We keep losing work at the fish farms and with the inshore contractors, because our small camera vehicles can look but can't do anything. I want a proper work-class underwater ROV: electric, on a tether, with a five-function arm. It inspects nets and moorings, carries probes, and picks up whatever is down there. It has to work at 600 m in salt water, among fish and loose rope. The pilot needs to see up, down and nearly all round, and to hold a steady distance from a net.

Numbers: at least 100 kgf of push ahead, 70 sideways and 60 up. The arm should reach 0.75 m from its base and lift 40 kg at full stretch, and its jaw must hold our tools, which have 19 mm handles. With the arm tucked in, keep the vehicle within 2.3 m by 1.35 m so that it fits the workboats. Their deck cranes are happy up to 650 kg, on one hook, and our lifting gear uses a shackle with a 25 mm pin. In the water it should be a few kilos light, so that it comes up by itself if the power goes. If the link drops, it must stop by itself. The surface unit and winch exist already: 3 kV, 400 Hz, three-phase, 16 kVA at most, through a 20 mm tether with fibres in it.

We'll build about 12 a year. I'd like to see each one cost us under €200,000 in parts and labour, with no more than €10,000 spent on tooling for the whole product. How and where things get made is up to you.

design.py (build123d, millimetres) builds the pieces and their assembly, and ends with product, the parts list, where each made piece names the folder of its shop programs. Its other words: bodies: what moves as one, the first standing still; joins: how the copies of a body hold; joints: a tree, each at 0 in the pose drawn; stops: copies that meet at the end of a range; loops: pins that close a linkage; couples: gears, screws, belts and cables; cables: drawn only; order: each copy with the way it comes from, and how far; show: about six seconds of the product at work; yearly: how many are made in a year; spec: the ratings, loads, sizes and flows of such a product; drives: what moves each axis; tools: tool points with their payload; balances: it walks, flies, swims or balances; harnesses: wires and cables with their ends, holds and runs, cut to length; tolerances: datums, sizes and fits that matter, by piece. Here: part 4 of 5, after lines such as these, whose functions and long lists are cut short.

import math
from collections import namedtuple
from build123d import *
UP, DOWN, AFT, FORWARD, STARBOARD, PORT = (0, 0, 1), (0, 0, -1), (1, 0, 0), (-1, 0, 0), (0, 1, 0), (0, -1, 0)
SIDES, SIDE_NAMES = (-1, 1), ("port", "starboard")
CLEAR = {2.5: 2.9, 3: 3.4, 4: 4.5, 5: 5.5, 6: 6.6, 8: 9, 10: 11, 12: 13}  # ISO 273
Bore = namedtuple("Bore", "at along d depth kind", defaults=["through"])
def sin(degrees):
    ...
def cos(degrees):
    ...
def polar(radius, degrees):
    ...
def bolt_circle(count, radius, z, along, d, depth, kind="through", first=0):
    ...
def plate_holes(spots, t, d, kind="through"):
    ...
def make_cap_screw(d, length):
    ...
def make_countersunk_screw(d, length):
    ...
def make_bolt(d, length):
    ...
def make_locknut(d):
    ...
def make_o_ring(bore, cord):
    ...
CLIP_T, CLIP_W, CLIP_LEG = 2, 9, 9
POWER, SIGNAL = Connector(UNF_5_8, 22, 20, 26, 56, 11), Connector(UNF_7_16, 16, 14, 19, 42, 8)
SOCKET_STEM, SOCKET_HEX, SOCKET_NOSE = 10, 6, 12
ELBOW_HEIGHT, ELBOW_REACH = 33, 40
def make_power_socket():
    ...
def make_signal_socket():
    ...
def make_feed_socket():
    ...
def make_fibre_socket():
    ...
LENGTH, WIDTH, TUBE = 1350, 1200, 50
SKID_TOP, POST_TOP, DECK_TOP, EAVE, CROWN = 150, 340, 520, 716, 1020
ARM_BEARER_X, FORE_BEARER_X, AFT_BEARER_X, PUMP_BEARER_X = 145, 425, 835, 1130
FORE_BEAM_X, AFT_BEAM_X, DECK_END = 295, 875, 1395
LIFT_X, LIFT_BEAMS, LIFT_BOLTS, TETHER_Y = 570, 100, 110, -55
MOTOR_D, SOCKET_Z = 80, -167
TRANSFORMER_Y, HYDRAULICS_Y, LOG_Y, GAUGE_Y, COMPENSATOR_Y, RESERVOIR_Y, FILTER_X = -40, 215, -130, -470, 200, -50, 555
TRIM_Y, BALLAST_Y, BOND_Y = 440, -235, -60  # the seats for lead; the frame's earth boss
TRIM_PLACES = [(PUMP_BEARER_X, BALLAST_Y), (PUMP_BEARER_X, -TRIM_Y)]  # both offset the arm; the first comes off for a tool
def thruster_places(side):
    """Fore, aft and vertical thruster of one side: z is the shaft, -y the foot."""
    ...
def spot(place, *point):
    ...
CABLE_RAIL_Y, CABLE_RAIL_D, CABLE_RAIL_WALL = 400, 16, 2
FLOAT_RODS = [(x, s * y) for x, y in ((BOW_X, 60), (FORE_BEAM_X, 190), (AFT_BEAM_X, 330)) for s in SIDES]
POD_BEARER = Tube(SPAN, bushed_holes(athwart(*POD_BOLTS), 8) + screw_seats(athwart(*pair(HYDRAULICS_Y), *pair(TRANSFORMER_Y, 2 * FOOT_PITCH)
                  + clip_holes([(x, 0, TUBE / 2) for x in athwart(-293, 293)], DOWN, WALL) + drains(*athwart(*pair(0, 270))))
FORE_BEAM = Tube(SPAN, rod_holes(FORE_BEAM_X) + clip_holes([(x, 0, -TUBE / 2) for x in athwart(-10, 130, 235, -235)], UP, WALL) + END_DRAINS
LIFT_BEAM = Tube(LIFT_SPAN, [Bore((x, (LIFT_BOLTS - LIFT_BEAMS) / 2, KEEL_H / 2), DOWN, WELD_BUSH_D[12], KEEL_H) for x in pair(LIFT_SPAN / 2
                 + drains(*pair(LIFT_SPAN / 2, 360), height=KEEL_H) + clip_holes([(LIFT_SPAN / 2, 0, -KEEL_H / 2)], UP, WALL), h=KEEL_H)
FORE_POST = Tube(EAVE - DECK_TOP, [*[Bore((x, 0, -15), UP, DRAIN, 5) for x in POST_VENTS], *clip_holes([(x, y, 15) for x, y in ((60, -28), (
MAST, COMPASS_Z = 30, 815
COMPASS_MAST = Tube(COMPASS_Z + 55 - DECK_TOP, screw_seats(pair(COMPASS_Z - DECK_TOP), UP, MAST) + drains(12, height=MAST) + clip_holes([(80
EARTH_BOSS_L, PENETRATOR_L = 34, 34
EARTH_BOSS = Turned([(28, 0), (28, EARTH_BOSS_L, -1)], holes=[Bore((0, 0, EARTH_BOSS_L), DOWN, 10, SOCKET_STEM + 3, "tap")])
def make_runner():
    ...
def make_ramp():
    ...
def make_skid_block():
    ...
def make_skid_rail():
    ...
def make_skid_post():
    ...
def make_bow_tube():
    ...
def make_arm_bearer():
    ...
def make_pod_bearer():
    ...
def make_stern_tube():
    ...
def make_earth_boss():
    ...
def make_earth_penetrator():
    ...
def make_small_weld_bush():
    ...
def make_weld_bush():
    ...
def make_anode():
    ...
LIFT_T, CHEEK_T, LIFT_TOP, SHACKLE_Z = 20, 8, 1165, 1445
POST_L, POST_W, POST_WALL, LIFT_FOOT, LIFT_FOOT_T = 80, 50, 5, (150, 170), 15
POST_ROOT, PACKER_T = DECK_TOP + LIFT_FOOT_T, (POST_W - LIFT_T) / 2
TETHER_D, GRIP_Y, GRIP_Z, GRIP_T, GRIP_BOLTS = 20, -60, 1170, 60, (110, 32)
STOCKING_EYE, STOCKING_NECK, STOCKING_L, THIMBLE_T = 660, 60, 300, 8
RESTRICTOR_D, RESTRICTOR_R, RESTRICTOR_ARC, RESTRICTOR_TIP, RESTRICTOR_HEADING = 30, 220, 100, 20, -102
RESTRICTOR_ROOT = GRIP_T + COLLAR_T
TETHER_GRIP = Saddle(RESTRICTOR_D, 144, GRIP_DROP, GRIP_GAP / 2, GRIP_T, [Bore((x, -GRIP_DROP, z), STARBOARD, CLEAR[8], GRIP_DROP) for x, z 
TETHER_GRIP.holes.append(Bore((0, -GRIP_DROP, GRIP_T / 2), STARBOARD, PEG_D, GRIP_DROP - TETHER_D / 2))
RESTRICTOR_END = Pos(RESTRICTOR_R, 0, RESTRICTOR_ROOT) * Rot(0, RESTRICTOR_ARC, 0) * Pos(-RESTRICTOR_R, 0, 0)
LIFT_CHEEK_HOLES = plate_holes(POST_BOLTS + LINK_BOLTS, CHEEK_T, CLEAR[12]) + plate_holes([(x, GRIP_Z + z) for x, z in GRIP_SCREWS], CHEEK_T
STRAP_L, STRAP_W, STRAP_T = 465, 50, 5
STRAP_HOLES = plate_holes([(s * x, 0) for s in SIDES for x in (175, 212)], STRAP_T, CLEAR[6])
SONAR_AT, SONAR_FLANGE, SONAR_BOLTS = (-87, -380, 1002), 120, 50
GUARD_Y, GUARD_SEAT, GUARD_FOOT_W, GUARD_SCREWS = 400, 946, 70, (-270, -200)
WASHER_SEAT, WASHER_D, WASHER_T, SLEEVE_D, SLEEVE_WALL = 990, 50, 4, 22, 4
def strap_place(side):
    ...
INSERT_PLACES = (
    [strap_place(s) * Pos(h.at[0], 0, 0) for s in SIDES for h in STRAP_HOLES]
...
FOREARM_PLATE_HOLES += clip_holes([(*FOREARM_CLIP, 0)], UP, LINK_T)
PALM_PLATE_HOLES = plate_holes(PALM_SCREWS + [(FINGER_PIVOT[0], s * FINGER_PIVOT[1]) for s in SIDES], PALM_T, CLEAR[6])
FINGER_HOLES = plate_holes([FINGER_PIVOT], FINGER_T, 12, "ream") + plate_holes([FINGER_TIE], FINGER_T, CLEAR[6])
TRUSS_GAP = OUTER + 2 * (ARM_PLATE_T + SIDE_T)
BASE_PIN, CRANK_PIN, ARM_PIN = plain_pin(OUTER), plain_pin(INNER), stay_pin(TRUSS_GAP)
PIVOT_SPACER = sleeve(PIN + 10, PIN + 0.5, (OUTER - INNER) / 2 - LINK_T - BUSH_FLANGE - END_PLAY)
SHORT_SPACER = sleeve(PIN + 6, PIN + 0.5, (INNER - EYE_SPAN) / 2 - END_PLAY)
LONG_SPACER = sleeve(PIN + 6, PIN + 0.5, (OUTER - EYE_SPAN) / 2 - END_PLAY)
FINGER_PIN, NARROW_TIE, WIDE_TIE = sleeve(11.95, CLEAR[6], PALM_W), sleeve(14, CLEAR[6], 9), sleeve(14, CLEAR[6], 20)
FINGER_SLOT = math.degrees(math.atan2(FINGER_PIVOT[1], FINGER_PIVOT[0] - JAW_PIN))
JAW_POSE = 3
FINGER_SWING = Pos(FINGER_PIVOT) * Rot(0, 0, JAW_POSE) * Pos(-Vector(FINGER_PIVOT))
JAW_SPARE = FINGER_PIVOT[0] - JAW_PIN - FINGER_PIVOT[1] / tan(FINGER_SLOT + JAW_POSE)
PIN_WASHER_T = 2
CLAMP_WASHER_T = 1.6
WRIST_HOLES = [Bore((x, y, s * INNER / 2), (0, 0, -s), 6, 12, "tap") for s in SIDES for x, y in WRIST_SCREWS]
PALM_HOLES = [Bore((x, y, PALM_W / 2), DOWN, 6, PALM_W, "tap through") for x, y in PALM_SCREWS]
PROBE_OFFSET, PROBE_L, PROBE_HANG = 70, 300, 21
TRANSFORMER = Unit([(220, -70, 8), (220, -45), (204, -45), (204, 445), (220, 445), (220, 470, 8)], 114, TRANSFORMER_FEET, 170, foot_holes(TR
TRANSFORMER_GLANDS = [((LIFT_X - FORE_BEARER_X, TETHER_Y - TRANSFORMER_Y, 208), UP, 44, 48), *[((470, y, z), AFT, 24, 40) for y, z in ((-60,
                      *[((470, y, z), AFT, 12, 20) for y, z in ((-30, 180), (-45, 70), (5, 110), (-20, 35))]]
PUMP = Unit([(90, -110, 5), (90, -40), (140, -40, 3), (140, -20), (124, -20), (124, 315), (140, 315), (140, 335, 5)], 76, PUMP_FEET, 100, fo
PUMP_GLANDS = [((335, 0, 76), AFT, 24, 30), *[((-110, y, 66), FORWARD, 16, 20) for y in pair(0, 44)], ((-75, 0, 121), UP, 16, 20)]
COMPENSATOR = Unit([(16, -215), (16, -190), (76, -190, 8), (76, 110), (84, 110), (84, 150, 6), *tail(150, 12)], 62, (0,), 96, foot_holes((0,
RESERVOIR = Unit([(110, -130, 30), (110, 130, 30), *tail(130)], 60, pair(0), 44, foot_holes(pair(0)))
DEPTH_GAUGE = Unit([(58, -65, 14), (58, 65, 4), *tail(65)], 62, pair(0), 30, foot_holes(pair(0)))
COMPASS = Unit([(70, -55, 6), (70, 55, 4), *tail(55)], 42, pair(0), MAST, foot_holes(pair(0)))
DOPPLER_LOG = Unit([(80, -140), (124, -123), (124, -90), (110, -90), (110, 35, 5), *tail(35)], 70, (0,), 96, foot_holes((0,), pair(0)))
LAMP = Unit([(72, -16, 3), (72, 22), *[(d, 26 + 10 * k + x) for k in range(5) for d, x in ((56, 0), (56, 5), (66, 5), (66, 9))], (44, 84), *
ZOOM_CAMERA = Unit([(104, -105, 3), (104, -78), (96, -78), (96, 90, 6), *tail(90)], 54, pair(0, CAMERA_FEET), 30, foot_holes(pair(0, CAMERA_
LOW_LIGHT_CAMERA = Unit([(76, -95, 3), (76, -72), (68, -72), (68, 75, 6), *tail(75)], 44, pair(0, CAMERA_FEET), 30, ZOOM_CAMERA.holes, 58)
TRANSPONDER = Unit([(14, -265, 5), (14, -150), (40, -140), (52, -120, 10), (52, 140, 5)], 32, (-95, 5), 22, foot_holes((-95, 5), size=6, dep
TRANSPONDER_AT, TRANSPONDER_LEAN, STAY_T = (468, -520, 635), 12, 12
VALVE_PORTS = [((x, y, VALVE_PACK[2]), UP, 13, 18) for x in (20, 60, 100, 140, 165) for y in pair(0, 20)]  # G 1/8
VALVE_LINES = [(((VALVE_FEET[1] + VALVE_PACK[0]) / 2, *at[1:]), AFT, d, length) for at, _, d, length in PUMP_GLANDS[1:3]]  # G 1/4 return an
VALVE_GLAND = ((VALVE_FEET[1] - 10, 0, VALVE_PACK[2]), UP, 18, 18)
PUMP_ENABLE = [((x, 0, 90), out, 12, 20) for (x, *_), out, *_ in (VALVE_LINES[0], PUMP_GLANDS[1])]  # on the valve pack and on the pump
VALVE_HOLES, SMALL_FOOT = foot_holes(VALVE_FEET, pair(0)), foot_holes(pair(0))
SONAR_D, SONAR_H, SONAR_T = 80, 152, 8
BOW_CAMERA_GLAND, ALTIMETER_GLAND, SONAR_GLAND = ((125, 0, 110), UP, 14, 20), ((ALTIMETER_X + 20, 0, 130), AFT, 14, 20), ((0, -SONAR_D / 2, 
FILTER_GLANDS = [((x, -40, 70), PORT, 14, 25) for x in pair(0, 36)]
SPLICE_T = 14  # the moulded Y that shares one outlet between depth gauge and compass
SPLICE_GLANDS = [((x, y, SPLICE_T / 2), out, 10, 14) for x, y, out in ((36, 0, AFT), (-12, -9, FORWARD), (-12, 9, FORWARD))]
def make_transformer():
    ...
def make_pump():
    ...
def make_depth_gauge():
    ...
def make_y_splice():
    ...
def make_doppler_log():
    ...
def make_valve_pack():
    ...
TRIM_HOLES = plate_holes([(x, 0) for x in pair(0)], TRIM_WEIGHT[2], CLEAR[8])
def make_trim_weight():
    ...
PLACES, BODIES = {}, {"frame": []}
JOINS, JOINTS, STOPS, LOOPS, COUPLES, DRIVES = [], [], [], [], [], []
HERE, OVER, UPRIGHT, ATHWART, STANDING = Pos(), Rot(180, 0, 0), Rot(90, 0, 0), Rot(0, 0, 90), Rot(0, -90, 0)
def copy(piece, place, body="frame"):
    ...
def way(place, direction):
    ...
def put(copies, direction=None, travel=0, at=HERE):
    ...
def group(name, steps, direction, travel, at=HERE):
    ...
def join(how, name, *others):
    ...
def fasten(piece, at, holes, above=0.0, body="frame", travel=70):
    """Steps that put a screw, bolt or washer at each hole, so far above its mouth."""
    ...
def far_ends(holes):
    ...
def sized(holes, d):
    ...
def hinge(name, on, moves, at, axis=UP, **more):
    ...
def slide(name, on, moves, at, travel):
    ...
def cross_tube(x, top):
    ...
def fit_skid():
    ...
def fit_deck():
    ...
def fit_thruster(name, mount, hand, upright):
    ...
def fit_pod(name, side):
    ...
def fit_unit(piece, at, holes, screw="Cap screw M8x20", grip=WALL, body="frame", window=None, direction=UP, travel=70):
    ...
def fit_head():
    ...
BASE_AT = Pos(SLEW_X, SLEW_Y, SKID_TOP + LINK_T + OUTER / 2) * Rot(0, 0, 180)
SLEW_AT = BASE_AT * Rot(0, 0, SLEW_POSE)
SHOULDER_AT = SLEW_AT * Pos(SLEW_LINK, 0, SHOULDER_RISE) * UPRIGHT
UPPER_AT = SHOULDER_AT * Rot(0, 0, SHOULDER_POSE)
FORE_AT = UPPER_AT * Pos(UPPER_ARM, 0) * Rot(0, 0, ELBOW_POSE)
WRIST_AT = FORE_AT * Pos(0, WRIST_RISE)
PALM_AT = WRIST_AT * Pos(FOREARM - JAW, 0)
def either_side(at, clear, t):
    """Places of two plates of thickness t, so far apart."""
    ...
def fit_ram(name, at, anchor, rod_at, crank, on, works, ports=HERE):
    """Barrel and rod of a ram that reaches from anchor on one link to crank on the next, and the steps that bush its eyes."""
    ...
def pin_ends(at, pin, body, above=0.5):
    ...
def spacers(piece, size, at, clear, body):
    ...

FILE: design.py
def fit_crank_pin(at, body, entry):
    return [put(spacers("Short spacer", SHORT_SPACER, at, EYE_SPAN, body), entry, 40, at), put(copy("Crank pin", at, body), UP, 90, at), *pin_ends(at, CRANK_PIN, body, 0)]


def fit_bushes(at, plates, body, width=INNER + 2 * LINK_T):
    return [put(join("press", copy("Pivot bush", at * turn * Pos(0, 0, width / 2), body), plate), UP, 30, at * turn) for plate, turn in zip(plates, (OVER, HERE))]


def fit_forearm():
    plates = [copy("Forearm plate", p, "forearm") for p in either_side(FORE_AT, INNER, LINK_T)]
    wrist = [copy("Wrist body", WRIST_AT, "forearm"), copy("Wrist spindle", PALM_AT, "hand"), copy("Jaw piston", PALM_AT * Pos(JAW_SPARE, 0), "jaw piston")]
    steps = [put(wrist), put(join("press", copy("Dowel 8x30", PALM_AT * Pos(JAW_PIN + JAW_SPARE, 0, -15), "jaw piston"), wrist[2]), UP, 40, PALM_AT)]
    for name, at, tie, size, screw in (("upper finger", PALM_AT, "Narrow tie", NARROW_TIE, "Cap screw M6x30"), ("lower finger", PALM_AT * OVER, "Wide tie", WIDE_TIE, "Cap screw M6x40")):
        gap = size.outside[1][1]
        blades = either_side(at * FINGER_SWING, gap, FINGER_T)
        steps += [put(copy("Finger", blades[0], name), DOWN, 40, at), put(copy(tie, at * FINGER_SWING * Pos(*FINGER_TIE, -gap / 2), name), UP, 40, at), put(copy("Finger", blades[1], name), UP, 40, at),
                  *fasten(screw, blades[1], FINGER_HOLES[1:], 0, name), *fasten("Locknut M6", blades[0], far_ends(FINGER_HOLES[1:]), 0, name),
                  put(copy("Finger pin", at * Pos(*FINGER_PIVOT, -PALM_W / 2), "hand"), UP, 50, at)]
        hinge(name, "hand", name, at * Pos(FINGER_PIVOT), range=[-JAW_POSE, 40 - JAW_POSE])
        LOOPS.append({"between": [name, "jaw piston"], "type": "slot", "at": spot(at, JAW_PIN + JAW_SPARE, 0), "axis": way(at, UP), "along": way(at, polar(1, FINGER_SLOT + JAW_POSE))})
    palms = either_side(PALM_AT, PALM_W, PALM_T)
    for s, at, plate in zip(SIDES, palms, plates):
        steps += [put([copy("Palm plate", at, "hand"), plate], (0, 0, s), 40, PALM_AT)]
    steps += [*fasten("Cap screw M6x16", PALM_AT, PALM_HOLES + far_ends(PALM_HOLES), PALM_T, "hand"),
              *fasten("Cap screw M6x50", palms[1], PALM_PLATE_HOLES[2:], 0, "hand"), *fasten("Locknut M6", palms[0], far_ends(PALM_PLATE_HOLES[2:]), 0, "hand"),
              *fasten("Cap screw M6x20", WRIST_AT, WRIST_HOLES, LINK_T, "forearm"), *fit_bushes(FORE_AT, plates, "forearm")]
    hinge("wrist", "forearm", "hand", PALM_AT, AFT)
    slide("jaw", "hand", "jaw piston", PALM_AT, [-JAW_SPARE, JAW_STROKE - JAW_SPARE])
    ram, bushing = fit_ram("elbow", UPPER_AT, ELBOW_ANCHOR, FORE_AT, ELBOW_CRANK, "upper arm", "forearm", OVER)
    DRIVES.extend([{"joint": "elbow", "by": ram, "rated": 240, "peak": 375, "speed": 20, "brake": True},
                   {"joint": "wrist", "by": wrist[:2], "rated": 38, "peak": 38, "speed": 120, "brake": True},
                   {"joint": "jaw", "by": wrist[1:], "rated": 2800, "peak": 4350, "speed": 9, "brake": True}])
    return steps + [*group("elbow cylinder", bushing, PORT, 60, FORE_AT), *fit_crank_pin(FORE_AT * Pos(ELBOW_CRANK), "forearm", PORT)]


def fit_upper_arm():
    """From the shoulder's flange outward."""
    flange = copy("Arm flange", SLEW_AT * Plane((YOKE_FACE + LINK_T, 0, ARM_FLANGE_Z), x_dir=STARBOARD, z_dir=AFT).location, "slew yoke")
    cheeks = [join("weld", copy("Shoulder cheek", p, "slew yoke"), flange) for p in either_side(SHOULDER_AT, INNER, LINK_T)]
    ram, bushing = fit_ram("shoulder", SHOULDER_AT, SHOULDER_ANCHOR, UPPER_AT, SHOULDER_CRANK, "slew yoke", "upper arm", OVER)
    DRIVES.append({"joint": "shoulder", "by": ram, "rated": 400, "peak": 425, "speed": 20, "brake": True})  # rated within 20 degrees of level; 295 at the top, where the load asks 250
    pins_at = [UPPER_AT * Pos(p) for p in UPPER_ARM_PINS]
    pins = [copy("Arm pin", at, "upper arm") for at in pins_at]
    rings = [spacers("Long spacer", LONG_SPACER, at, EYE_SPAN, "upper arm") if k % 2 else spacers("Pivot spacer", PIVOT_SPACER, at, INNER + 2 * (LINK_T + BUSH_FLANGE), "upper arm") for k, at in enumerate(pins_at)]
    plates = [copy("Arm plate", p, "upper arm") for p in either_side(UPPER_AT, OUTER, ARM_PLATE_T)]
    box = join("weld", copy("Arm box", UPPER_AT * Pos(*ARM_BOX_AT, -OUTER / 2) * Rot(0, 0, ARM_BOX_ANGLE - 90) * STANDING, "upper arm"), *plates)
    sides = [copy("Arm side", p, "upper arm") for p in either_side(UPPER_AT, OUTER + 2 * ARM_PLATE_T, SIDE_T)]
    trusses = [copy("Arm truss", p, "upper arm") for p in either_side(UPPER_AT, TRUSS_GAP, TRUSS_T)]
    near, far = (lambda copies: put(copies, DOWN, 150, UPPER_AT)), (lambda copies: put(copies, UP, 150, UPPER_AT))
    return [
        put(flange), put(cheeks, AFT, 30, SLEW_AT), *fit_bushes(SHOULDER_AT, cheeks, "slew yoke"), *group("shoulder cylinder", bushing, AFT, 80, SHOULDER_AT),
        *fit_crank_pin(SHOULDER_AT * Pos(SHOULDER_ANCHOR), "slew yoke", PORT), *group("arm frame", [put(plates[0]), far(box), far(plates[1])], AFT, 280, UPPER_AT),
        put(rings[0] + rings[3], STARBOARD, 60, UPPER_AT), far([pins[0], pins[3]]), *group("forearm", fit_forearm(), PORT, 150, UPPER_AT),
        put(rings[1], PORT, 60, UPPER_AT), put(rings[2], STARBOARD, 90, UPPER_AT), far(pins[1:3]),
        near(sides[0]), near(trusses[0]), far(sides[1]), far(trusses[1]), *[step for at in pins_at for step in pin_ends(at, ARM_PIN, "upper arm")]]


def fit_arm():
    hinge("slew", "frame", "slew yoke", BASE_AT, range=[-45 - SLEW_POSE, 75 - SLEW_POSE])
    hinge("shoulder", "slew yoke", "upper arm", UPPER_AT, range=[-40 - SHOULDER_POSE, 50 - SHOULDER_POSE])
    hinge("elbow", "upper arm", "forearm", FORE_AT, range=[-90 - ELBOW_POSE, 10 - ELBOW_POSE])
    flange_at = SLEW_AT * Plane((YOKE_FACE, 0, ARM_FLANGE_Z), x_dir=STARBOARD, z_dir=AFT).location
    flange = copy("Arm flange", flange_at, "slew yoke")
    lugs = [join("weld", copy("Yoke plate", p, "slew yoke"), flange) for p in either_side(SLEW_AT, INNER, LINK_T)]
    ram, bushing = fit_ram("slew", BASE_AT, SLEW_ANCHOR, SLEW_AT, SLEW_CRANK, "frame", "slew yoke")
    DRIVES.append({"joint": "slew", "by": ram, "rated": 120, "peak": 330, "speed": 20, "brake": True})
    plates_at = either_side(BASE_AT, OUTER, LINK_T)
    pins_at = [BASE_AT * Pos(p) for p in ((0, 0), SLEW_ANCHOR)]
    pins = [copy("Base pin", at) for at in pins_at]
    plates = [copy("Slew plate", at) for at in plates_at]
    webs = [join("weld", copy("Slew web", at), *plates) for at in either_side(BASE_AT * Pos(WEB_X, 0) * UPRIGHT, WEB_GAP, LINK_T)]
    base = [
        put(flange), put(lugs, FORWARD, 30, SLEW_AT), *fit_bushes(SLEW_AT, lugs, "slew yoke"), *fasten("Bolt M8x35", flange_at, far_ends(ARM_FLANGE_HOLES), 0, "slew yoke"),
        *group("slew cylinder", bushing, STARBOARD, 80, SLEW_AT), *fit_crank_pin(SLEW_AT * Pos(SLEW_CRANK), "slew yoke", STARBOARD),
        *group("slew frame", [put(plates[0]), put(webs, UP, 40), put(plates[1], UP, 40)], AFT, 320),
        put(spacers("Pivot spacer", PIVOT_SPACER, pins_at[0], INNER + 2 * (LINK_T + BUSH_FLANGE), "frame"), STARBOARD, 90), put(spacers("Long spacer", LONG_SPACER, pins_at[1], EYE_SPAN, "frame"), AFT, 60), put(pins, UP, 130),
        *[step for at in pins_at for step in pin_ends(at, BASE_PIN, "frame")]]
    return [*group("slew base", base, UP, 300), *fasten("Bolt M10x60", plates_at[0], far_ends(sized(SLEW_PLATE_HOLES, 10)), TUBE),
            *group("arm", fit_upper_arm(), AFT, 200, SLEW_AT), *fasten("Locknut M8", flange_at, ARM_FLANGE_HOLES, LINK_T, "slew yoke", 18)]


def fit_float():
    lower, upper, blocks = copy("Float core", Pos(0, 0, DECK_TOP)), copy("Float core", Pos(0, 0, EAVE) * OVER), [copy(f"{name} float", HERE) for name in ("Port", "Starboard", "Aft")]
    join("glue", upper, lower, *blocks)
    join("glue", *blocks)
    join("glue", *blocks[1:])
    sleeves = [copy("Crush sleeve", Pos(x, y, DECK_TOP)) for x, y in FLOAT_RODS]
    steps = [put(lower), put(upper, UP, 100), *[put(block, UP, 400) for block in blocks],
             *[put(join("glue", copy("Float insert", at), blocks[2 if at.position.X > LIFT_X else at.position.Y > 0]), UP, 60, at) for at in INSERT_PLACES]]
    for s in SIDES:
        steps += [put(copy("Bay strap", strap_place(s)), UP, 40, strap_place(s)), *fasten("Button screw M6x20", strap_place(s), STRAP_HOLES)]
    rods = [Bore((x, y, WASHER_SEAT), DOWN, 12, WASHER_SEAT - DECK_TOP + TUBE) for x, y in FLOAT_RODS]
    return [*group("float", steps, UP, 700), put(sleeves, UP, 520), *fasten("Float washer", HERE, rods), *fasten("Float rod", HERE, rods, 22, travel=600), *fasten("Locknut M12", HERE, rods, WASHER_T),
            *fasten("Locknut M12", HERE, far_ends(rods[:2]), travel=220), *[put(copy("Locknut M12", Pos(h.at) * OVER)) | {"path": [(0, 0, -60), (0, math.copysign(500, h.at[1]), 0)]} for h in far_ends(rods[2:])]]


def fit_work_lamp(y, swing, dip):
    seat, pivot = LAMP_BRACKET.holes
    at = Plane((LAMP_BAR_X, y, LAMP_BAR_Z - BAR / 2), x_dir=(sin(swing), cos(swing), 0), z_dir=DOWN).location * Pos(-Vector(seat.at))
    lamp_at = at * Plane(pivot.at, x_dir=(0, cos(dip), -sin(dip)), z_dir=AFT).location
    steps = [put(copy("Lamp bracket", at)), *fit_unit("Lamp", lamp_at, LAMP.holes, "Cap screw M8x16", LAMP_BRACKET.t, window="Lamp window")]
    return [*group(f"{SIDE_NAMES[y > 0]} work lamp", steps, DOWN, 120), *fasten("Cap screw M8x25", at, [seat], LAMP_BAR.wall), *fasten("Locknut M8", at, far_ends([seat]))]

def fit_guard():
    hoop = copy("Guard hoop", Pos(0, 0, HOOP_Z))
    guard = [put(hoop), put(join("weld", copy("Lamp bar", Pos(LAMP_BAR_X, -LAMP_BAR_L / 2, LAMP_BAR_Z) * ATHWART), hoop), DOWN, 40)]
    for y, aim in LAMP_AIMS.items():
        guard += fit_work_lamp(y, *aim)
    for piece, y, window in (*[("Lamp", y, "Lamp window") for y in LAMP_Y if y not in LAMP_AIMS], ("Bow camera", BOW_CAMERA_Y, "Bow camera window"), ("Altimeter", ALTIMETER_Y, None)):
        guard += fit_unit(piece, Pos(LAMP_BAR_X, y, LAMP_BAR_Z - BAR / 2) * OVER, LAMP.holes, "Cap screw M8x16", LAMP_BAR.wall, window=window)
    before, after = [], []
    for s in SIDES:
        foot_at, clamp_at = Pos(0, s * GUARD_Y, GUARD_SEAT), Plane((GUARD_CLAMP_X - GUARD_CLAMP.t / 2, s * GUARD_Y, HOOP_Z), x_dir=STARBOARD, z_dir=AFT).location
        top_at = clamp_at * Rot(0, 0, 180)
        before += [put(copy("Guard foot", foot_at), UP, 100), *fasten("Cap screw M6x25", foot_at, GUARD_FOOT_HOLES[:2], travel=100), put(copy("Guard clamp", clamp_at), UP, 100)]
        after += [put(copy("Guard clamp", top_at), UP, 100), *fasten("Clamp washer", top_at, GUARD_CLAMP.holes), *fasten("Cap screw M6x55", top_at, GUARD_CLAMP.holes, CLAMP_WASHER_T)]
    return [*before, {"group": "guard", "steps": guard}, put("@guard") | {"path": [(0, 0, 30), (-400, 0, 0)]}, *after]


def fit_lift_eye():
    at = Pos(LIFT_X, 0, 0) * UPRIGHT
    cheeks_at, packers_at = either_side(at, POST_W, CHEEK_T), either_side(at, LIFT_T, PACKER_T)
    grips, bolts = [copy("Tether grip", GRIP_AT * Rot(0, 0, turn)) for turn in (180, 0)], sized(LIFT_CHEEK_HOLES, CLEAR[12])
    stack = zip(("Lift packer", "Lift link", "Lift packer", "Lift cheek"), (packers_at[0], at * Pos(0, 0, -LIFT_T / 2), packers_at[1], cheeks_at[1]))
    return [put(copy("Lift cheek", cheeks_at[0]), STARBOARD, 40), *[put(copy(piece, place), PORT, 60) for piece, place in stack],
            *fasten("Bolt M12x90", cheeks_at[1], bolts, travel=100), *fasten("Locknut M12", cheeks_at[0], far_ends(bolts)),
            put(grips[0], PORT, 40), put(copy("Bend restrictor", RESTRICTOR_AT), PORT, 40), put(grips[1], PORT, 40),
            *fasten("Grip washer", GRIP_AT, TETHER_GRIP.holes[:-1]), *fasten("Cap screw M8x70", GRIP_AT, TETHER_GRIP.holes[:-1], PIN_WASHER_T, travel=80),
            put(copy("Shackle", Pos(LIFT_X, 0, SHACKLE_Z)), UP, 100), put(copy("Shackle pin", Pos(LIFT_X, 0, SHACKLE_Z) * UPRIGHT), PORT, 100)]


def fit_vehicle():
    steps = fit_skid()
    steps += fit_unit("Transformer", Pos(FORE_BEARER_X, TRANSFORMER_Y, SKID_TOP), TRANSFORMER.holes)
    steps += fit_unit("Pump", Pos(AFT_BEARER_X, HYDRAULICS_Y, SKID_TOP), PUMP.holes)
    steps += fit_unit("Valve pack", Pos(ARM_BEARER_X, HYDRAULICS_Y, SKID_TOP), VALVE_HOLES)
    steps += fit_unit("Doppler log", Pos(ARM_BEARER_X, LOG_Y, SKID_TOP), DOPPLER_LOG.holes)
    steps += fit_unit("Depth gauge", Pos(ARM_BEARER_X, GAUGE_Y, SKID_TOP) * ATHWART, DEPTH_GAUGE.holes)
    steps += fit_unit("Y splice", Pos(spot(cross_tube(FORE_BEARER_X, SKID_TOP), *sized(POD_BEARER.holes, 4)[0].at)), plate_holes([(0, 0)], SPLICE_T, 4), "Cap screw M4x25", 0)
    for x, y in TRIM_PLACES:
        at = Pos(x, y, SKID_TOP - TUBE) * OVER * ATHWART
        steps += [*fit_unit("Trim weight", at, far_ends(TRIM_HOLES), "Cap screw M8x70", direction=PORT, travel=120),
                  *fasten("Pin washer", at, TRIM_HOLES, travel=25), *fasten("Locknut M8", at, TRIM_HOLES, PIN_WASHER_T, travel=25)]
    for s, name in zip(SIDES, SIDE_NAMES):
        steps += fit_pod(f"{name} pod", s)
    steps += fasten("Earth penetrator", BOND_AT, EARTH_BOSS.holes, travel=30)
    steps += fit_arm() + fit_deck()
    steps += fit_unit("Compass", Plane((FORE_BEAM_X - MAST / 2, 0, COMPASS_Z), x_dir=DOWN, z_dir=FORWARD).location, COMPASS.holes)
    steps += fit_unit("Transponder", Pos(TRANSPONDER_AT) * UPRIGHT * Rot(0, 0, TRANSPONDER_LEAN - 90), TRANSPONDER.holes, "Bolt M6x20", STAY_T)
    for s, name in zip(SIDES, SIDE_NAMES):
        for k, (station, mount) in enumerate(zip(("bow", "stern", "vertical"), thruster_places(s))):
            steps += fit_thruster(f"{name} {station} thruster", mount, ("Left", "Right")[(k + (s > 0)) % 2], station == "vertical")
    steps += fit_head() + fit_float() + fit_guard() + fit_lift_eye()
    steps += fit_unit("Sonar", Pos(SONAR_AT), bolt_circle(3, SONAR_BOLTS, SONAR_T, DOWN, 6, 0, first=90), "Cap screw M6x20", 0)
    JOINTS.append({"name": "probe", "type": "slide", "on": "hand", "moves": "probe", "at": spot(PROBE_AT, 0, 0, 0), "axis": way(PROBE_AT, UP), "range": [0, 60], "loose": True})  # only the jaw's grip holds it
    return steps + [put(copy("Probe", PROBE_AT, "probe"), UP, 60, PROBE_AT)]


BOND_AT = Pos(PUMP_BEARER_X - TUBE / 2, BOND_Y, SKID_TOP - TUBE / 2) * STANDING
GRIP_AT = Pos(LIFT_X, GRIP_Y, GRIP_Z)
RESTRICTOR_AT = GRIP_AT * Rot(0, 0, RESTRICTOR_HEADING)
PROBE_AT = PALM_AT * Pos(NOTCH_X, 0) * Rot(0, 0, -90 - PROBE_HANG - SHOULDER_POSE - ELBOW_POSE)
THRUSTERS, PODS, BOXES, ROTATORS, RAMS = {}, {}, {}, {}, {}
ORDER = fit_vehicle()

# ======================================================================== wiring and hoses
THRUSTER_AMPS, CONVERTER_AMPS = 6, 0.7  # 1.5 kW at the shaft, at 85% for motor and inverter
FEED_AMPS = (3 * THRUSTER_AMPS + CONVERTER_AMPS) / 2  # in each of two cores
DRIVE_LINK = ["PULL", "0V", "COMMAND", "REPLY", "RUN"]
TRUNK = ["BOX24", "GND", "A", "LAMP1", "BOX24", "GND", "B", "LAMP2"]


def phases(n=""):
    return [f"{phase}{n}" for phase in "UVW"]


def halls(n=""):
    return [f"HALL_PLUS{n}", "GND", *[f"HALL_{phase}{n}" for phase in "UVW"]]


def instrument(n):
    return [f"FUSED{n}", "GND", "A", "B"]


def video(n):
    return [f"VIDEO{n}P", f"VIDEO{n}N"]


# The sockets of a junction box: name, nets, amps
BOX_OUTLETS = [("trunk", TRUNK, 2.4), ("video", video(1) + video(2), 0), ("lamp 1", ["FUSED3", "LAMP1"], 1.7), ("lamp 2", ["FUSED4", "LAMP2"], 1.7),
               ("camera 1", instrument(5) + video(1), 0.3), ("camera 2", instrument(6) + video(2), 0.3), ("rotator", instrument(7), 0.8)]
COLOURS = ["red", "black", "white", "green", "orange", "blue", "yellow", "brown", "grey"]
MOTOR_CABLE, FEED_CABLE, TRUNK_CABLE = ("9x1 screened PUR cable, five cores in a screen of their own", POWER.cable), ("5x1.5 red PUR cable", POWER.cable), ("8x0.5 blue screened PUR cable", SIGNAL.cable)
SIGNAL_CABLE, LAMP_CABLE, CAMERA_CABLE = ("4x0.34 screened PUR cable", 6), ("2x0.75 PUR cable", 6), ("6x0.14 screened robot cable", 5)
ARM_HOSE, OIL_HOSE = ("black aramid-braided hose 6x3, 210 bar", 6), ("black aramid-braided hose 11x6, 210 bar", 11)
HARNESSES = []


def end(on, by, at, point, out, **more):
    return {"on": on, "by": by, "at": spot(at, *point), "out": way(at, out)} | more


def header(board, reference):
    return {"board": board, "ref": reference, "keyed": f"label {reference}", "fitted_in_place": True}


def place_of(name):
    piece, _, n = name.rpartition("-")
    return PLACES[piece][int(n) - 1]


def plug(name):
    tip = {**dict.fromkeys(("Power", "Feed", "Motor"), (0, 0, POWER.length)), "Elbow": (ELBOW_REACH, 0, ELBOW_HEIGHT)}.get(name.split()[0], (0, 0, SIGNAL.length))
    return end(name, "mould", place_of(name), tip, AFT if tip[0] else UP)


def pigtail(name):
    """The wires that come with a bulkhead connector."""
    return end(name, "mould", place_of(name), (0, 0, -SOCKET_STEM), DOWN)


def gland(name, sizes, by="mould"):
    at, out, _, length = sizes
    return end(name, by, place_of(name), Vector(at) + Vector(out) * length, out)


def tail_of(name, u, by="mould"):
    return end(name, by, place_of(name), (u.outside[-1][1], 0, u.height), AFT)


def tie(on, point, along=AFT, at=HERE):
    return {"tie": on, "at": spot(at, *point), "along": way(at, along)}


def clip(host, holes, k, d, along, turn=0):
    """Screws a clip to one of the host's clip holes, and gives the hold; the cable passes to the right of the screw, or, turned by 180, to its left."""
    at, h = place_of(host), sized(holes, 4)[k]
    place = Plane(spot(at, *h.at), x_dir=along, z_dir=-Vector(way(at, h.along))).location * Rot(0, 0, turn)
    body = next(name for name, copies in BODIES.items() if host in copies)
    name = copy(f"Clip {d}", place, body)
    ORDER.extend([put(name, UP, 40, place), put(copy("Button screw M4x8", place * Pos(0, 0, CLIP_T), body), UP, 40, place)])
    return {"by": name, "at": spot(place, 0, -CLIP_LEG - d / 2, d / 2 + CLIP_T + 0.2), "along": along}


def fork(point, along, at=HERE):
    return {"at": spot(at, *point), "along": way(at, along)}


def led(at, *points):
    return [spot(at, *p) for p in points]


def cable(sort, a, b, nets=(), amps=0.0):
    cores = [[net, str(n), str(n), "green-yellow" if net == "PE" else COLOURS[n - 1], amps * (net not in ("A", "B", "PE") and net[:4] not in ("HALL", "VIDE"))] for n, net in enumerate(nets, 1)]
    return {"kind": sort[0], "d": sort[1], "from": a, "to": b} | ({"cores": cores} if nets else {})


def wires(size, a, b, nets, amps=0.05, first=1):
    return [(net, a, first + k, b, 1 + k, f"{size} {COLOURS[first + k - 1]}", amps) for k, net in enumerate(nets)]


def earth_wire(a, pin, lug, size="AWG18"):
    return [("PE", a, pin, lug, 1, f"{size} PTFE green-yellow", 0)]


def harness(name, runs, cables=(), loom=(), after=None, cover=None):
    """Runs list ends, holds and points; the free lengths between ends and holds come from the cutting list."""
    stops = list({id(stop): stop for run in runs for stop in run if isinstance(stop, dict)}.values())
    is_end = lambda stop: "out" in stop or "board" in stop
    key, lengths = (lambda stop: f"{'e' if is_end(stop) else 'h'}{stops.index(stop) + 1}"), iter(CUTTING_LIST.get(name, ()))
    via = lambda run: [word for item in run[:-1] for word in ((key(item), next(lengths, 0)) if isinstance(item, dict) else (item,))] + [key(run[-1])]
    HARNESSES.append({
        "name": name, "ends": {key(s): s for s in stops if is_end(s)}, "holds": {key(s): s for s in stops if not is_end(s)},
        "runs": [{"via": via(run), "cover": cover} if cover and run is runs[0] else via(run) for run in runs],
        "cables": [c | {"from": key(c["from"]), "to": key(c["to"])} for c in cables],
        "wires": [[net, f"{key(a)}.{m}", f"{key(b)}.{n}", size, amps] for net, a, m, b, n, size, amps in loom]} | ({"after": after} if after else {}))


def lead(name, sort, run, nets=(), amps=0.0, after=None):
    harness(name, [run], [cable(sort, run[0], run[-1], nets, amps)], after=after)


def jumper(name, size, run, nets, amps, after):
    harness(name, [run], loom=wires(size, run[0], run[-1], nets, amps), after=after, cover="twisted")


def bundle(name, trunk, branches, cover="spiral"):
    """Cables that share a way. A branch is (sort, stretch up to the trunk, stretch on from it, nets, amps)."""
    runs = [trunk] + [run for _, before, beyond, *_ in branches for run in ([*before, trunk[0]], beyond if isinstance(beyond[0], dict) and len(beyond) > 1 else [trunk[-1], *beyond])]
    harness(name, runs, [cable(sort, before[0], beyond[-1], *rest) for sort, before, beyond, *rest in branches], cover=cover)


def wire_thruster(name, t):
    """The stator's leads are threaded through the tail and soldered to the connector."""
    row = way(t["at"], STARBOARD)
    for s, (title, size, nets, amps) in zip(SIDES, (("windings", "AWG18 PTFE", phases(), THRUSTER_AMPS), ("sensors", "AWG26 PTFE", halls(), 0.05))):
        cups = end(t["socket"], "solder", t["at"], (SOCKET_SEAT - SOCKET_STEM, 3.5 * s, SOCKET_Z), FORWARD, row=way(t["at"], UP), pitch=2)
        coil = end(t["stator"], "lead", t["at"], (*polar(27, s * LEAD_ANGLE), STACK_Z - END_TURNS), (0.6, 0, -0.8), row=row)
        through = led(t["at"], (-8, 4 * s, SOCKET_Z), *[(*polar(LEAD_WAY, s * LEAD_ANGLE), z) for z in (-MOTOR_L, TAIL_FACE)])
        harness(f"{name} {title}", [[cups, *through, coil]], loom=wires(size, cups, coil, nets, amps), after=f"@{name} tail")
    cup = end(t["socket"], "solder", t["at"], (SOCKET_SEAT - SOCKET_STEM, 0, SOCKET_Z + 5), FORWARD)
    lug = end(t["stud"], "ring M4", t["at"], (*MOTOR_EARTH, -MOTOR_L - LOCK_WASHER_T), STARBOARD, row=way(t["at"], DOWN), fitted_in_place=True)
    harness(f"{name} earth", [[cup, *led(t["at"], (12, 10, SOCKET_Z + 8), (2, 14, SOCKET_Z + 11)), lug]], loom=earth_wire(cup, 1, lug), after=f"@{name} tail")


def wire_rotator(name, r):
    jumper(f"{name} windings", "AWG28 PTFE", [end(r["stator"], "lead", r["at"], (0, SERVO_LEAD_Y, SERVO_STACK_Z + 12), UP), *led(r["at"], (0, 17, 59)), header(r["board"], "J2")], phases(), 0.8, r["board"])
    jumper(f"{name} inlet", "AWG28 PTFE", [pigtail(r["socket"]), *led(r["at"], (-8, 6, 55), (-19, -2, 56), (-12, -14, 59)), header(r["board"], "J1")], ["+24V", "GND", "A", "B"], 0.8, r["board"])


def wire_box(box):
    for n, (connector, hole, (name, nets, amps)) in enumerate(zip(box["sockets"], BOX_SOCKETS, BOX_OUTLETS), 1):
        jumper(f"{box['name']} {name}", "AWG22 PTFE", [pigtail(connector), *led(box["at"], (hole.at[0], -14, 54)), header(box["board"], f"J{n}")], nets, amps, box["board"])


def wire_pod(pod):
    name, at, drive, control, after = pod["name"], pod["at"], pod["drive"], pod["control"], pod["control"]
    inlets = [pigtail(connector) for connector in pod["sockets"]]
    module = lambda piece, by, y, s=1: end(pod[piece], by, at, (MODULE_X + s * 39, y, -17), (s, 0, 0), row=STARBOARD, fitted_in_place=by != "LC")
    feed = header(drive, "J1")
    earth, *lugs = [end(stud, "ring M4", at, (*p, TRAY_T + LOCK_WASHER_T), AFT if k else PORT, row=UP, fitted_in_place=True) for k, (stud, p) in enumerate(zip(pod["studs"], EARTH_STUDS))]
    harness(f"{name} inlet", [[inlets[0], *led(at, (-80, 36, 58)), feed], [inlets[0], *led(at, (-28, 36, 38), (-42, 6, 24)), earth]], after=after,
            loom=wires("AWG16 PTFE", inlets[0], feed, ["+300V", "+300V", "GND", "GND"], FEED_AMPS) + earth_wire(inlets[0], 5, earth, "AWG16"))
    for n, (x, _) in enumerate(POWER_MODULES, 1):
        motor, sensors, x = header(drive, f"J{10 + n}"), header(drive, f"J{20 + n}"), DRIVE_BOARD_X + x
        parting = fork((x + 70, 26 - 16 * n, 66), FORWARD, at)
        harness(f"{name} drive {n}", [[inlets[n], parting], [parting, *led(at, (x + 14, 22, 62)), motor], [parting, *led(at, (x, -34, 46)), sensors], [inlets[n], lugs[n - 1]]], after=after, cover="braid",
                loom=wires("AWG18 PTFE", inlets[n], motor, phases(n), THRUSTER_AMPS) + wires("AWG26 PTFE", inlets[n], sensors, halls(n), first=4) + earth_wire(inlets[n], 9, lugs[n - 1]))
    for title, size, run, nets, amps in (
            ("converter feed", "AWG20 PTFE", [header(drive, "J2"), *led(at, (-125, 10, 54), (-165, 64, 24), (-220, 68, -8), (-275, 40, -36), (-290, -8, -22)), module("converter", "ferrule", -14)], ["AUX300", "GND"], CONVERTER_AMPS),
            ("24 V", "AWG16 PTFE", [module("converter", "ferrule", -42), *led(at, (-280, -36, -30), (-255, -26, -50)), header(control, "J1")], ["+24V", "GND"], 6.2),
            ("telemetry", "AWG26 PTFE", [module("multiplexer", "JST XH 4", 16), *led(at, (-258, 22, -34)), header(control, "J2")], ["MUX24", "GND", "UP_A", "UP_B"], 0.25),
            ("drive link", "AWG26 PTFE", [header(drive, "J3"), *led(at, (-104, -50, 40), (-120, -69, 6), (-146, -52, -31)), header(control, "J6")], [{"0V": "0V>GND"}.get(net, net) for net in DRIVE_LINK], 0.02),
            ("fan", "AWG26 PTFE", [end(pod["fan"], "lead", place_of(pod["fan"]), (-FAN_W / 2, -15, FAN_T - 5), FORWARD), *led(at, (-392, -66, 26), (-340, -68, -6), (-285, -30, -46)), header(control, "J7")], ["FAN24", "GND"], 0.13),
            ("leak probe", "AWG26 PTFE", [end(pod["leak"], "lead", place_of(pod["leak"]), (8, 0, LEAK_PROBE[2]), UP), *led(at, (-380, 4, -50), (-260, -6, -56)), header(control, "J8")], ["LEAK", "GND"], 0.001),
            ("trunk outlet", "AWG22 PTFE", [inlets[4], *led(at, (-50, -38, -20), (-95, -26, -45)), header(control, "J3")], TRUNK, 2.4),
            ("video inlet", "AWG26 PTFE", [inlets[5], *led(at, (-90, -10, -54), (-240, 6, -52), (-290, 40, -22)), module("multiplexer", "JST PH 4", 42)], video(1) + video(2), 0.02),
            *[(f"outlet {n}", "AWG22 PTFE", [inlets[5 + n], *led(at, (-95, 22 * (n - 1), -36)), header(control, f"J{3 + n}")], instrument(n), 1.3) for n in (1, 2)]):
        jumper(f"{name} {title}", size, run, nets, amps, after)
    lead(f"{name} fibre pigtail", ("fibre", 0.9), [inlets[8], *led(at, (-100, 40, -36), (-240, 34, -40)), module("multiplexer", "LC", 29)], after=after)


RAIL_TIES = [960, 815, 670, 520, 380, 215]
LANES = {"vertical": 0, "video": -45, "trunk": -90, "instrument": -135, "bow": 180}  # round the cable rail, from outboard


def on_rail(side, lane, d, count):
    y, z = polar((CABLE_RAIL_D + d) / 2 + 0.5, LANES[lane])
    return [tie(f"Cable rail-{1 + (side > 0)}", (x + LANES[lane] / 9, side * (CABLE_RAIL_Y + y), DECK_TOP - TUBE - CABLE_RAIL_D / 2 + z), FORWARD) for x in RAIL_TIES[:count]]


def on_post(side, outboard, d):
    return clip(f"Fore post-{1 + (side > 0)}", FORE_POST.holes, 1 + side * outboard, d, UP, 90 + 90 * side)


def wire_side(s, side):
    pod, box = [plug(name) for name in PODS[s]["plugs"]], [plug(name) for name in BOXES[s]["plugs"]]
    bow, stern, vertical = (plug(THRUSTERS[f"{side} {station} thruster"]["plug"]) for station in ("bow", "stern", "vertical"))
    by = lambda *points: [(x, s * y, z) for x, y, z in points]
    for station, run in (("bow", [pod[1], *by((1150, 400, 375)), *on_rail(s, "bow", 11, 5), *by((160, 335, 452)), bow]), ("stern", [pod[2], *by((1150, 450, 360), (1115, 495, 450)), stern]),
                         ("vertical", [pod[3], *by((1185, 440, 370)), *on_rail(s, "vertical", 11, 3), vertical])):
        lead(f"{side} {station} thruster", MOTOR_CABLE, run, phases() + ["HALL_PLUS", "HALL_MINUS", *halls()[2:], "PE"], THRUSTER_AMPS)
    across = by((1060, 90, 335), (1190, 290, 335), (1215, 420, 295)) if s > 0 else by((1130, 150, 275), (1200, 300, 272))
    lead(f"{side} feed", FEED_CABLE, [gland("Transformer-1", TRANSFORMER_GLANDS[1 + (s > 0)]), *across, pod[0]], ["+300V", "+300V", "GND", "GND", "PE"], FEED_AMPS)
    lead(f"{side} fibre", ("armoured fibre", 5), [gland("Transformer-1", TRANSFORMER_GLANDS[5 + (s > 0)]), *[(x + 20, y, z - 25) for x, y, z in across], pod[8]])
    z = box[0]["at"][2]
    lead(f"{side} trunk", TRUNK_CABLE, [pod[4], *by((1230, 400, 335)), *on_rail(s, "trunk", 8, 6), *by((-40, 395, z + 10), (-100, 345, z)), box[0]], TRUNK, 2.4)
    lead(f"{side} video", SIGNAL_CABLE, [pod[5], *by((1265, 420, 325)), *on_rail(s, "video", 6, 6), *by((-50, 412, z + 10), (-122, 340, z)), box[1]], video(1) + video(2))
    low = lambda n: clip(f"Pod bearer-{n}", POD_BEARER.holes, s > 0, 6, FORWARD, 90 - 90 * s)
    start, long_way = [pod[7], *by((1130, 370, 175)), low(2)], [pod[6], *by((1290, 400, 320))]
    if s < 0:
        stem, *branches = [gland("Y splice-1", sizes) for sizes in SPLICE_GLANDS]
        lead("navigation", SIGNAL_CABLE, [*start, stem], instrument(2), 0.15)
        lead("depth gauge", SIGNAL_CABLE, [branches[0], *by((210, 290, 190)), tail_of("Depth gauge-1", DEPTH_GAUGE)], instrument(2), 0.05)
        lead("compass", SIGNAL_CABLE, [branches[1], *by((325, 280, 230), (295, 305, 390)), clip("Fore beam-1", FORE_BEAM.holes, 3, 6, STARBOARD), *by((262, 120, 455), (248, 25, 505)),
                                       clip("Compass mast-1", COMPASS_MAST.holes, 0, 6, UP), tail_of("Compass-1", COMPASS)], instrument(2), 0.1)
        lead("sonar", SIGNAL_CABLE, [*long_way, *on_rail(s, "instrument", 6, 6), *by((0, 440, 450), (-25, 458, 510)), on_post(s, 1, 6),
                                     *by((-20, 510, 685), (-45, 574, 735), (-62, 577, 860), (-78, 548, 980)), gland("Sonar-1", SONAR_GLAND)], instrument(1), 0.25)
    else:
        lead("valve pack", SIGNAL_CABLE, [*start, *by((560, 295, 230), (470, 245, 325)), gland("Valve pack-1", VALVE_GLAND)], instrument(2), 1.3)
        lead("Doppler log", SIGNAL_CABLE, [*long_way, *on_rail(s, "instrument", 6, 4), *by((305, 335, 448)), *[clip("Fore beam-1", FORE_BEAM.holes, k, 6, PORT) for k in (1, 0)],
                                           (290, -105, 400), (280, -128, 270), tail_of("Doppler log-1", DOPPLER_LOG)], instrument(1), 0.2)
    lamps = [tail_of(f"Lamp-{n}", LAMP) for n in ((3, 1) if s < 0 else (4, 2))]
    ways = [by((-310, 240, 945)), [(-335, -160, 1020), (-380, -55, 1050)] if s < 0 else [(-290, 170, 990), (-295, 65, 1025)]]
    over = [on_post(s, 0, 12), *by((-30, 500, 685), (-75, 575, 745), (-140, 565, 850), (-235, 515, 945)), clip(f"Guard foot-{1 + (s > 0)}", GUARD_FOOT_HOLES, s > 0, 12, (0, -s, 0), 90 + 90 * s)]
    bundle(f"{side} lamps", over, [(LAMP_CABLE, [box[2 + k], *by((-135 - 15 * k, 290, z + 50), (-50, 420, 520))], [*by((-295, 330, 985)), *ways[k], lamps[k]], BOX_OUTLETS[2 + k][1], 1.7) for k in (0, 1)])
    return box


def wire_bow(port, starboard):
    """The head's cables hang from the lamp bar, down the pan axis."""
    yoke = clip("Tilt yoke-1", TILT_YOKE.holes, 0, 12, FORWARD, 180)
    top = clip("Camera plate-1", CAMERA_PLATE_HOLES, 0, 10, AFT)
    trunk = [on_post(-1, -1, 12), (-50, -490, 690), (-130, -560, 760), (-215, -537, 870), (-290, -480, 950), clip("Guard foot-1", GUARD_FOOT_HOLES, 1, 12, STARBOARD, 180), (-400, -320, 950),
             clip("Lamp bar-1", LAMP_BAR.holes, 0, 12, STARBOARD, 180), (-440, -145, 930), (-350, -140, 810), (-255, -170, 715), yoke, (-430, -112, 665), top]
    rise = lambda k: [port[k], (-110 - 10 * k, -205, 356), (-150 - 10 * k, -260, 420), (-70, -390, 515)]
    bundle("camera head", trunk, [
        (CAMERA_CABLE, rise(4), [(-190, 10, 620), (-165, 10, 550), tail_of("Zoom camera-1", ZOOM_CAMERA)], *BOX_OUTLETS[4][1:]),
        (CAMERA_CABLE, rise(5), [(-225, -8, 665), (-182, -8, 630), tail_of("Low light camera-1", LOW_LIGHT_CAMERA)], *BOX_OUTLETS[5][1:]),
        (CAMERA_CABLE, rise(6), [yoke, (-395, -210, 635), (-372, -285, 605), plug(ROTATORS["tilt"]["plug"])], *BOX_OUTLETS[6][1:])], "green spiral")
    under = [on_post(1, -1, 10), (-70, 395, 685), fork((-230, 370, 735), FORWARD)]
    bundle("bow sensors", under, [
        (CAMERA_CABLE, [starboard[4], (-165, 250, 480), (-55, 380, 520)], [gland("Bow camera-1", BOW_CAMERA_GLAND)], *BOX_OUTLETS[4][1:]),
        (CAMERA_CABLE, [starboard[5], (-180, 240, 485), (-60, 375, 525)], [gland("Altimeter-1", ALTIMETER_GLAND)], instrument(6), 0.1)])
    lead("pan", SIGNAL_CABLE, [starboard[6], (-125, 55, 395), (-110, -75, 358), clip("Head bracket-1", HEAD_BRACKET.holes, 0, 6, FORWARD), (-268, -115, 310), (-310, -122, 298), plug(ROTATORS["pan"]["plug"])], *BOX_OUTLETS[6][1:])

def pipe_up():
    valves = [gland("Valve pack-1", port, "fitting") for port in VALVE_PORTS]
    banjo = lambda name, at, ports: [end(name, "fitting", at, (x - BANJO_NECK, y, z), FORWARD) for x, y, z in ports]
    base = lambda k, d: clip("Slew plate-2", SLEW_PLATE_HOLES, k, d, FORWARD)
    on_truss = clip("Arm truss-2", ARM_TRUSS_HOLES, 0, 16, way(UPPER_AT, AFT), 180)
    on_forearm = clip("Forearm plate-2", FOREARM_PLATE_HOLES, 0, 16, way(FORE_AT, AFT))
    for k, port in enumerate(banjo(*RAMS["slew"], RAM_PORTS)):
        lead(f"slew hose {k + 1}", ARM_HOSE, [valves[k], (190, 275, 325 - 15 * k), (270, 370, 225), port])
    for name, first, trunk, ports in (
            ("shoulder", 2, [base(1, 12), (-30, 500, 300), (-130, 520, 210), (-165, 430, 130), fork((-25, 24, 0), AFT, RAMS["shoulder"][1])], banjo(*RAMS["shoulder"], RAM_PORTS)),
            ("elbow", 4, [base(2, 12), (-40, 560, 280), (-180, 560, 190), (-215, 400, 165), fork((-25, 24, 0), AFT, RAMS["elbow"][1])], banjo(*RAMS["elbow"], RAM_PORTS)),
            ("wrist", 6, [base(0, 16), (-50, 450, 310), *led(UPPER_AT, (30, 50, 85)), on_truss, *led(UPPER_AT, (190, 90, 72), (255, 105, 35)), on_forearm], banjo("Wrist body-1", WRIST_AT, WRIST_PORTS))):
        bundle(f"{name} hoses", trunk, [(ARM_HOSE, [valve, (valve["at"][0], 340, 345)], [port]) for valve, port in zip(valves[first:], ports)])
    fitting = lambda name, sizes: gland(name, sizes, "fitting")
    over_transformer = lambda n: clip(f"Lift beam-{n}", LIFT_BEAM.holes, 0, OIL_HOSE[1], (PORT, STARBOARD)[n - 1])
    lead("pressure line", OIL_HOSE, [fitting("Pump-1", PUMP_GLANDS[2]), fitting("Valve pack-1", VALVE_LINES[1])])
    lead("return line", OIL_HOSE, [fitting("Valve pack-1", VALVE_LINES[0]), (545, 170, 290), (515, 70, 405), over_transformer(1), fitting("Oil filter-1", FILTER_GLANDS[0])])
    lead("suction line", OIL_HOSE, [fitting("Oil filter-1", FILTER_GLANDS[1]), over_transformer(2), (635, 70, 400), (630, 165, 300), fitting("Pump-1", PUMP_GLANDS[1])])
    lead("reservoir line", OIL_HOSE, [tail_of("Reservoir-1", RESERVOIR, "fitting"), (1250, 200, 385), (980, 215, 335), (810, 215, 350), fitting("Pump-1", PUMP_GLANDS[3])])
    lead("transformer oil", ARM_HOSE, [tail_of("Compensator-1", COMPENSATOR, "fitting"), (1105, -135, 375), fitting("Transformer-1", TRANSFORMER_GLANDS[4])])
    port_box, run, branch = [end(name, "fitting", place_of(name), (0, 0, HOSE_END_L), UP) for s in SIDES for name in BOXES[s]["hose_ends"]]
    lead("starboard box oil", ARM_HOSE, [tail_of("Compensator-2", COMPENSATOR, "fitting"), clip("Fore beam-1", FORE_BEAM.holes, 2, ARM_HOSE[1], FORWARD), run])
    lead("port box oil", ARM_HOSE, [branch, (170, -80, 392), (175, -180, 390), port_box])


CUTTING_LIST = {
    "port bow thruster windings": [95], "port bow thruster sensors": [95], "port stern thruster windings": [95], "port stern thruster sensors": [95],
    "port vertical thruster windings": [95], "port vertical thruster sensors": [95], "starboard bow thruster windings": [95], "starboard bow thruster sensors": [95],
    "starboard stern thruster windings": [95], "starboard stern thruster sensors": [95], "starboard vertical thruster windings": [95],
    "starboard vertical thruster sensors": [95], "pan windings": [28], "pan inlet": [65], "tilt windings": [28], "tilt inlet": [65], "port pod inlet": [145, 120],
    "port pod drive 1": [290, 100, 125, 105], "port pod drive 2": [215, 105, 115, 105], "port pod drive 3": [150, 115, 110, 90], "port pod converter feed": [345],
    "port pod 24 V": [115], "port pod telemetry": [100], "port pod drive link": [155], "port pod fan": [275], "port pod trunk outlet": [150], "port pod video inlet": [375],
    "port pod outlet 1": [140], "port pod outlet 2": [140], "port pod fibre pigtail": [325], "port junction box trunk": [90], "port junction box video": [95],
    "port junction box lamp 1": [95], "port junction box lamp 2": [95], "port junction box camera 1": [95], "port junction box camera 2": [95],
    "port junction box rotator": [95], "starboard pod inlet": [145, 120], "starboard pod drive 1": [290, 100, 125, 105], "starboard pod drive 2": [215, 105, 115, 105],
    "starboard pod drive 3": [150, 115, 110, 90], "starboard pod converter feed": [345], "starboard pod 24 V": [115], "starboard pod telemetry": [100],
    "starboard pod drive link": [155], "starboard pod fan": [275], "starboard pod trunk outlet": [150], "starboard pod video inlet": [375], "starboard pod outlet 1": [140],
    "starboard pod outlet 2": [140], "starboard pod fibre pigtail": [325], "starboard junction box trunk": [90], "starboard junction box video": [95],
    "starboard junction box lamp 1": [95], "starboard junction box lamp 2": [95], "starboard junction box camera 1": [95], "starboard junction box camera 2": [95],
    "starboard junction box rotator": [95], "port bow thruster": [350, 145, 145, 155, 140, 380], "port stern thruster": [305],
    "port vertical thruster": [455, 145, 145, 150], "port feed": [575], "port fibre": [655], "port trunk": [600, 145, 145, 150, 140, 170, 440],
    "port video": [665, 150, 150, 155, 145, 170, 520], "navigation": [430, 375], "depth gauge": [325], "compass": [405, 345, 145], "sonar": [725, 150, 150, 155, 145, 170, 370, 605],
    "port lamps": [625, 440, 320, 475, 510], "starboard bow thruster": [360, 145, 145, 155, 140, 380], "starboard stern thruster": [355],
    "starboard vertical thruster": [465, 145, 145, 150], "starboard feed": [735], "starboard fibre": [840], "starboard trunk": [585, 145, 145, 150, 140, 170, 425],
    "starboard video": [660, 150, 150, 155, 145, 170, 505], "valve pack": [470, 545], "Doppler log": [725, 150, 150, 150, 450, 145, 365],
    "starboard lamps": [625, 405, 320, 445, 480], "camera head": [675, 235, 540, 285, 520, 325, 550, 245, 585, 250], "bow sensors": [315, 445, 205, 485, 180],
    "pan": [350, 250], "slew hose 1": [410], "slew hose 2": [370], "shoulder hoses": [430, 460, 55, 440, 55], "elbow hoses": [620, 380, 55, 360, 55],
    "wrist hoses": [490, 330, 485, 95, 465, 90, 505, 86, 485, 85], "pressure line": [245], "return line": [405, 225], "suction line": [228, 400], "reservoir line": [685],
    "transformer oil": [330], "pump feed": [475], "frame earth": [145], "tether": [464, 330, 429.5, 1625], "port bow thruster earth": [60], "port stern thruster earth": [60],
    "port vertical thruster earth": [60], "port pod leak probe": [265], "starboard bow thruster earth": [60], "starboard stern thruster earth": [60],
    "starboard vertical thruster earth": [60], "starboard pod leak probe": [265], "starboard box oil": [425, 168], "port box oil": [438], "pump enable": [245],
}

for unit_name, parts in THRUSTERS.items():
    wire_thruster(unit_name, parts)
for unit_name, parts in ROTATORS.items():
    wire_rotator(unit_name, parts)
for hand in SIDES:
    wire_pod(PODS[hand])
    wire_box(BOXES[hand])
wire_bow(*map(wire_side, SIDES, SIDE_NAMES))
pipe_up()
lead("pump feed", ("3x1.5 PUR cable", 9), [gland("Transformer-1", TRANSFORMER_GLANDS[3]), (1100, 40, 205), (1240, 120, 215), gland("Pump-1", PUMP_GLANDS[0])], ["+300V", "GND", "PE"], 5)
lead("pump enable", LAMP_CABLE, [gland(name, sizes) for name, sizes in zip(("Valve pack-1", "Pump-1"), PUMP_ENABLE)], ["PUMP_ON", "GND"], 0.1)
lead("frame earth", ("1x2.5 PUR cable", 6), [gland("Transformer-1", TRANSFORMER_GLANDS[7]), end("Earth penetrator-1", "mould", BOND_AT, (0, 0, EARTH_BOSS_L + PENETRATOR_L), UP)], ["PE"])
# The tether is threaded down through the stocking, and then terminated in the transformer. Beyond the restrictor it hangs free over the bay strap.
lead("tether", ("4x2.5 yellow PUR cable, 3 kV, aramid core with optical tube", TETHER_D), [
    gland("Transformer-1", TRANSFORMER_GLANDS[0]) | {"fitted_in_place": True}, {"by": "Cable stocking-1", "at": (LIFT_X, TETHER_Y, STOCKING_EYE + STOCKING_NECK + STOCKING_L / 2), "along": UP},
    {"by": "Bend restrictor-1"} | fork((0, 0, GRIP_T / 2), UP, GRIP_AT), *led(RESTRICTOR_AT, *[(RESTRICTOR_R * (1 - cos(a)), 0, RESTRICTOR_ROOT + RESTRICTOR_R * sin(a)) for a in range(10, RESTRICTOR_ARC, 10)]),
    {"by": "Bend restrictor-1"} | fork((0, 0, RESTRICTOR_TIP / 2), UP, RESTRICTOR_AT * RESTRICTOR_END), (470, -475, 1280), spot(strap_place(-1), -170, 0, STRAP_T + TETHER_D),
    (220, -630, 730), (30, -660, 530), {"by": "open", "at": (-250, -760, 205), "out": (0.5, 0.3, 0.8)}], ["L1", "L2", "L3", "PE"], 2.7, after="Bend restrictor-1")


def placed(name, piece):
    return [place * piece for place in PLACES[name]]


if __name__ == "__main__":
    assembly = Compound(children=[
        *placed("Skid rail", make_skid_rail()),  # Skid rail
        *placed("Runner", make_runner()),  # Runner
        *placed("Skid block", make_skid_block()),  # Skid block
        *placed("Ramp", make_ramp()),  # Ramp
        *placed("Skid post", make_skid_post()),  # Skid post
        *placed("Weld bush", make_weld_bush()),  # Weld bush
        *placed("Bow tube", make_bow_tube()),  # Bow tube
        *placed("Arm bearer", make_arm_bearer()),  # Arm bearer
        *placed("Pod bearer", make_pod_bearer()),  # Pod bearer
        *placed("Stern tube", make_stern_tube()),  # Stern tube
        *placed("Small weld bush", make_small_weld_bush()),  # Small weld bush
        *placed("Earth boss", make_earth_boss()),  # Earth boss
        *placed("Earth penetrator", make_earth_penetrator()),  # Earth penetrator
        *placed("Anode", make_anode()),  # Anode
        *placed("Bolt M10x90", make_bolt(10, 90)),  # Bolt M10x90
        *placed("Locknut M10", make_locknut(10)),  # Locknut M10
        *placed("Transformer", make_transformer()),  # Transformer
        *placed("Cap screw M8x20", make_cap_screw(8, 20)),  # Cap screw M8x20
        *placed("Pump", make_pump()),  # Pump
        *placed("Valve pack", make_valve_pack()),  # Valve pack
        *placed("Doppler log", make_doppler_log()),  # Doppler log
        *placed("Depth gauge", make_depth_gauge()),  # Depth gauge
        *placed("Y splice", make_y_splice()),  # Y splice
        *placed("Trim weight", make_trim_weight()),  # Trim weight
        *placed("Cap screw M8x70", make_cap_screw(8, 70)),  # Cap screw M8x70
        *placed("Feed socket", make_feed_socket()),  # Feed socket
        *placed("Power socket", make_power_socket()),  # Power socket
        *placed("Signal socket", make_signal_socket()),  # Signal socket
        *placed("Fibre socket", make_fibre_socket()),  # Fibre socket
        *placed("Tray", make_tray()),  # Tray
        *placed("Drive board", make_drive_board()),  # Drive board
        *placed("Control board", make_control_board()),  # Control board
        *placed("Lock washer", make_lock_washer()),  # Lock washer
        *placed("Earth stud", make_earth_stud()),  # Earth stud
        *placed("Fan", make_fan()),  # Fan
        *placed("Heat pipe", make_heat_pipe()),  # Heat pipe
        *placed("Leak probe", make_leak_probe()),  # Leak probe
        *placed("Cap screw M3x16", make_cap_screw(3, 16)),  # Cap screw M3x16
        *placed("Converter", make_converter()),  # Converter
        *placed("Cap screw M3x8", make_cap_screw(3, 8)),  # Cap screw M3x8
        *placed("Multiplexer", make_multiplexer()),  # Multiplexer
        *placed("Power module", make_power_module()),  # Power module
        *placed("Standoff", make_standoff()),  # Standoff
        *placed("Cap screw M3x6", make_cap_screw(3, 6)),  # Cap screw M3x6
        *placed("Tray guide", make_tray_guide()),  # Tray guide
        *placed("Cap screw M4x35", make_cap_screw(4, 35)),  # Cap screw M4x35
        *placed("Cap screw M4x16", make_cap_screw(4, 16)),  # Cap screw M4x16
        *placed("Pod cap", make_pod_cap()),  # Pod cap
        *placed("Vent plug", make_vent_plug()),  # Vent plug
        *placed("O-ring 156x3.53", make_o_ring(156, 3.53)),  # O-ring 156x3.53
        *placed("Cap screw M5x12", make_cap_screw(5, 12)),  # Cap screw M5x12
        *placed("Pod tube", make_pod_tube()),  # Pod tube
        *placed("Pod nose", make_pod_nose()),  # Pod nose
        *placed("Countersunk screw M6x16", make_countersunk_screw(6, 16)),  # Countersunk screw M6x16
        *placed("Pod cradle", make_pod_cradle()),  # Pod cradle
        *placed("Pod U bolt", make_pod_u_bolt()),  # Pod U bolt
        *placed("Strap liner", make_strap_liner()),  # Strap liner
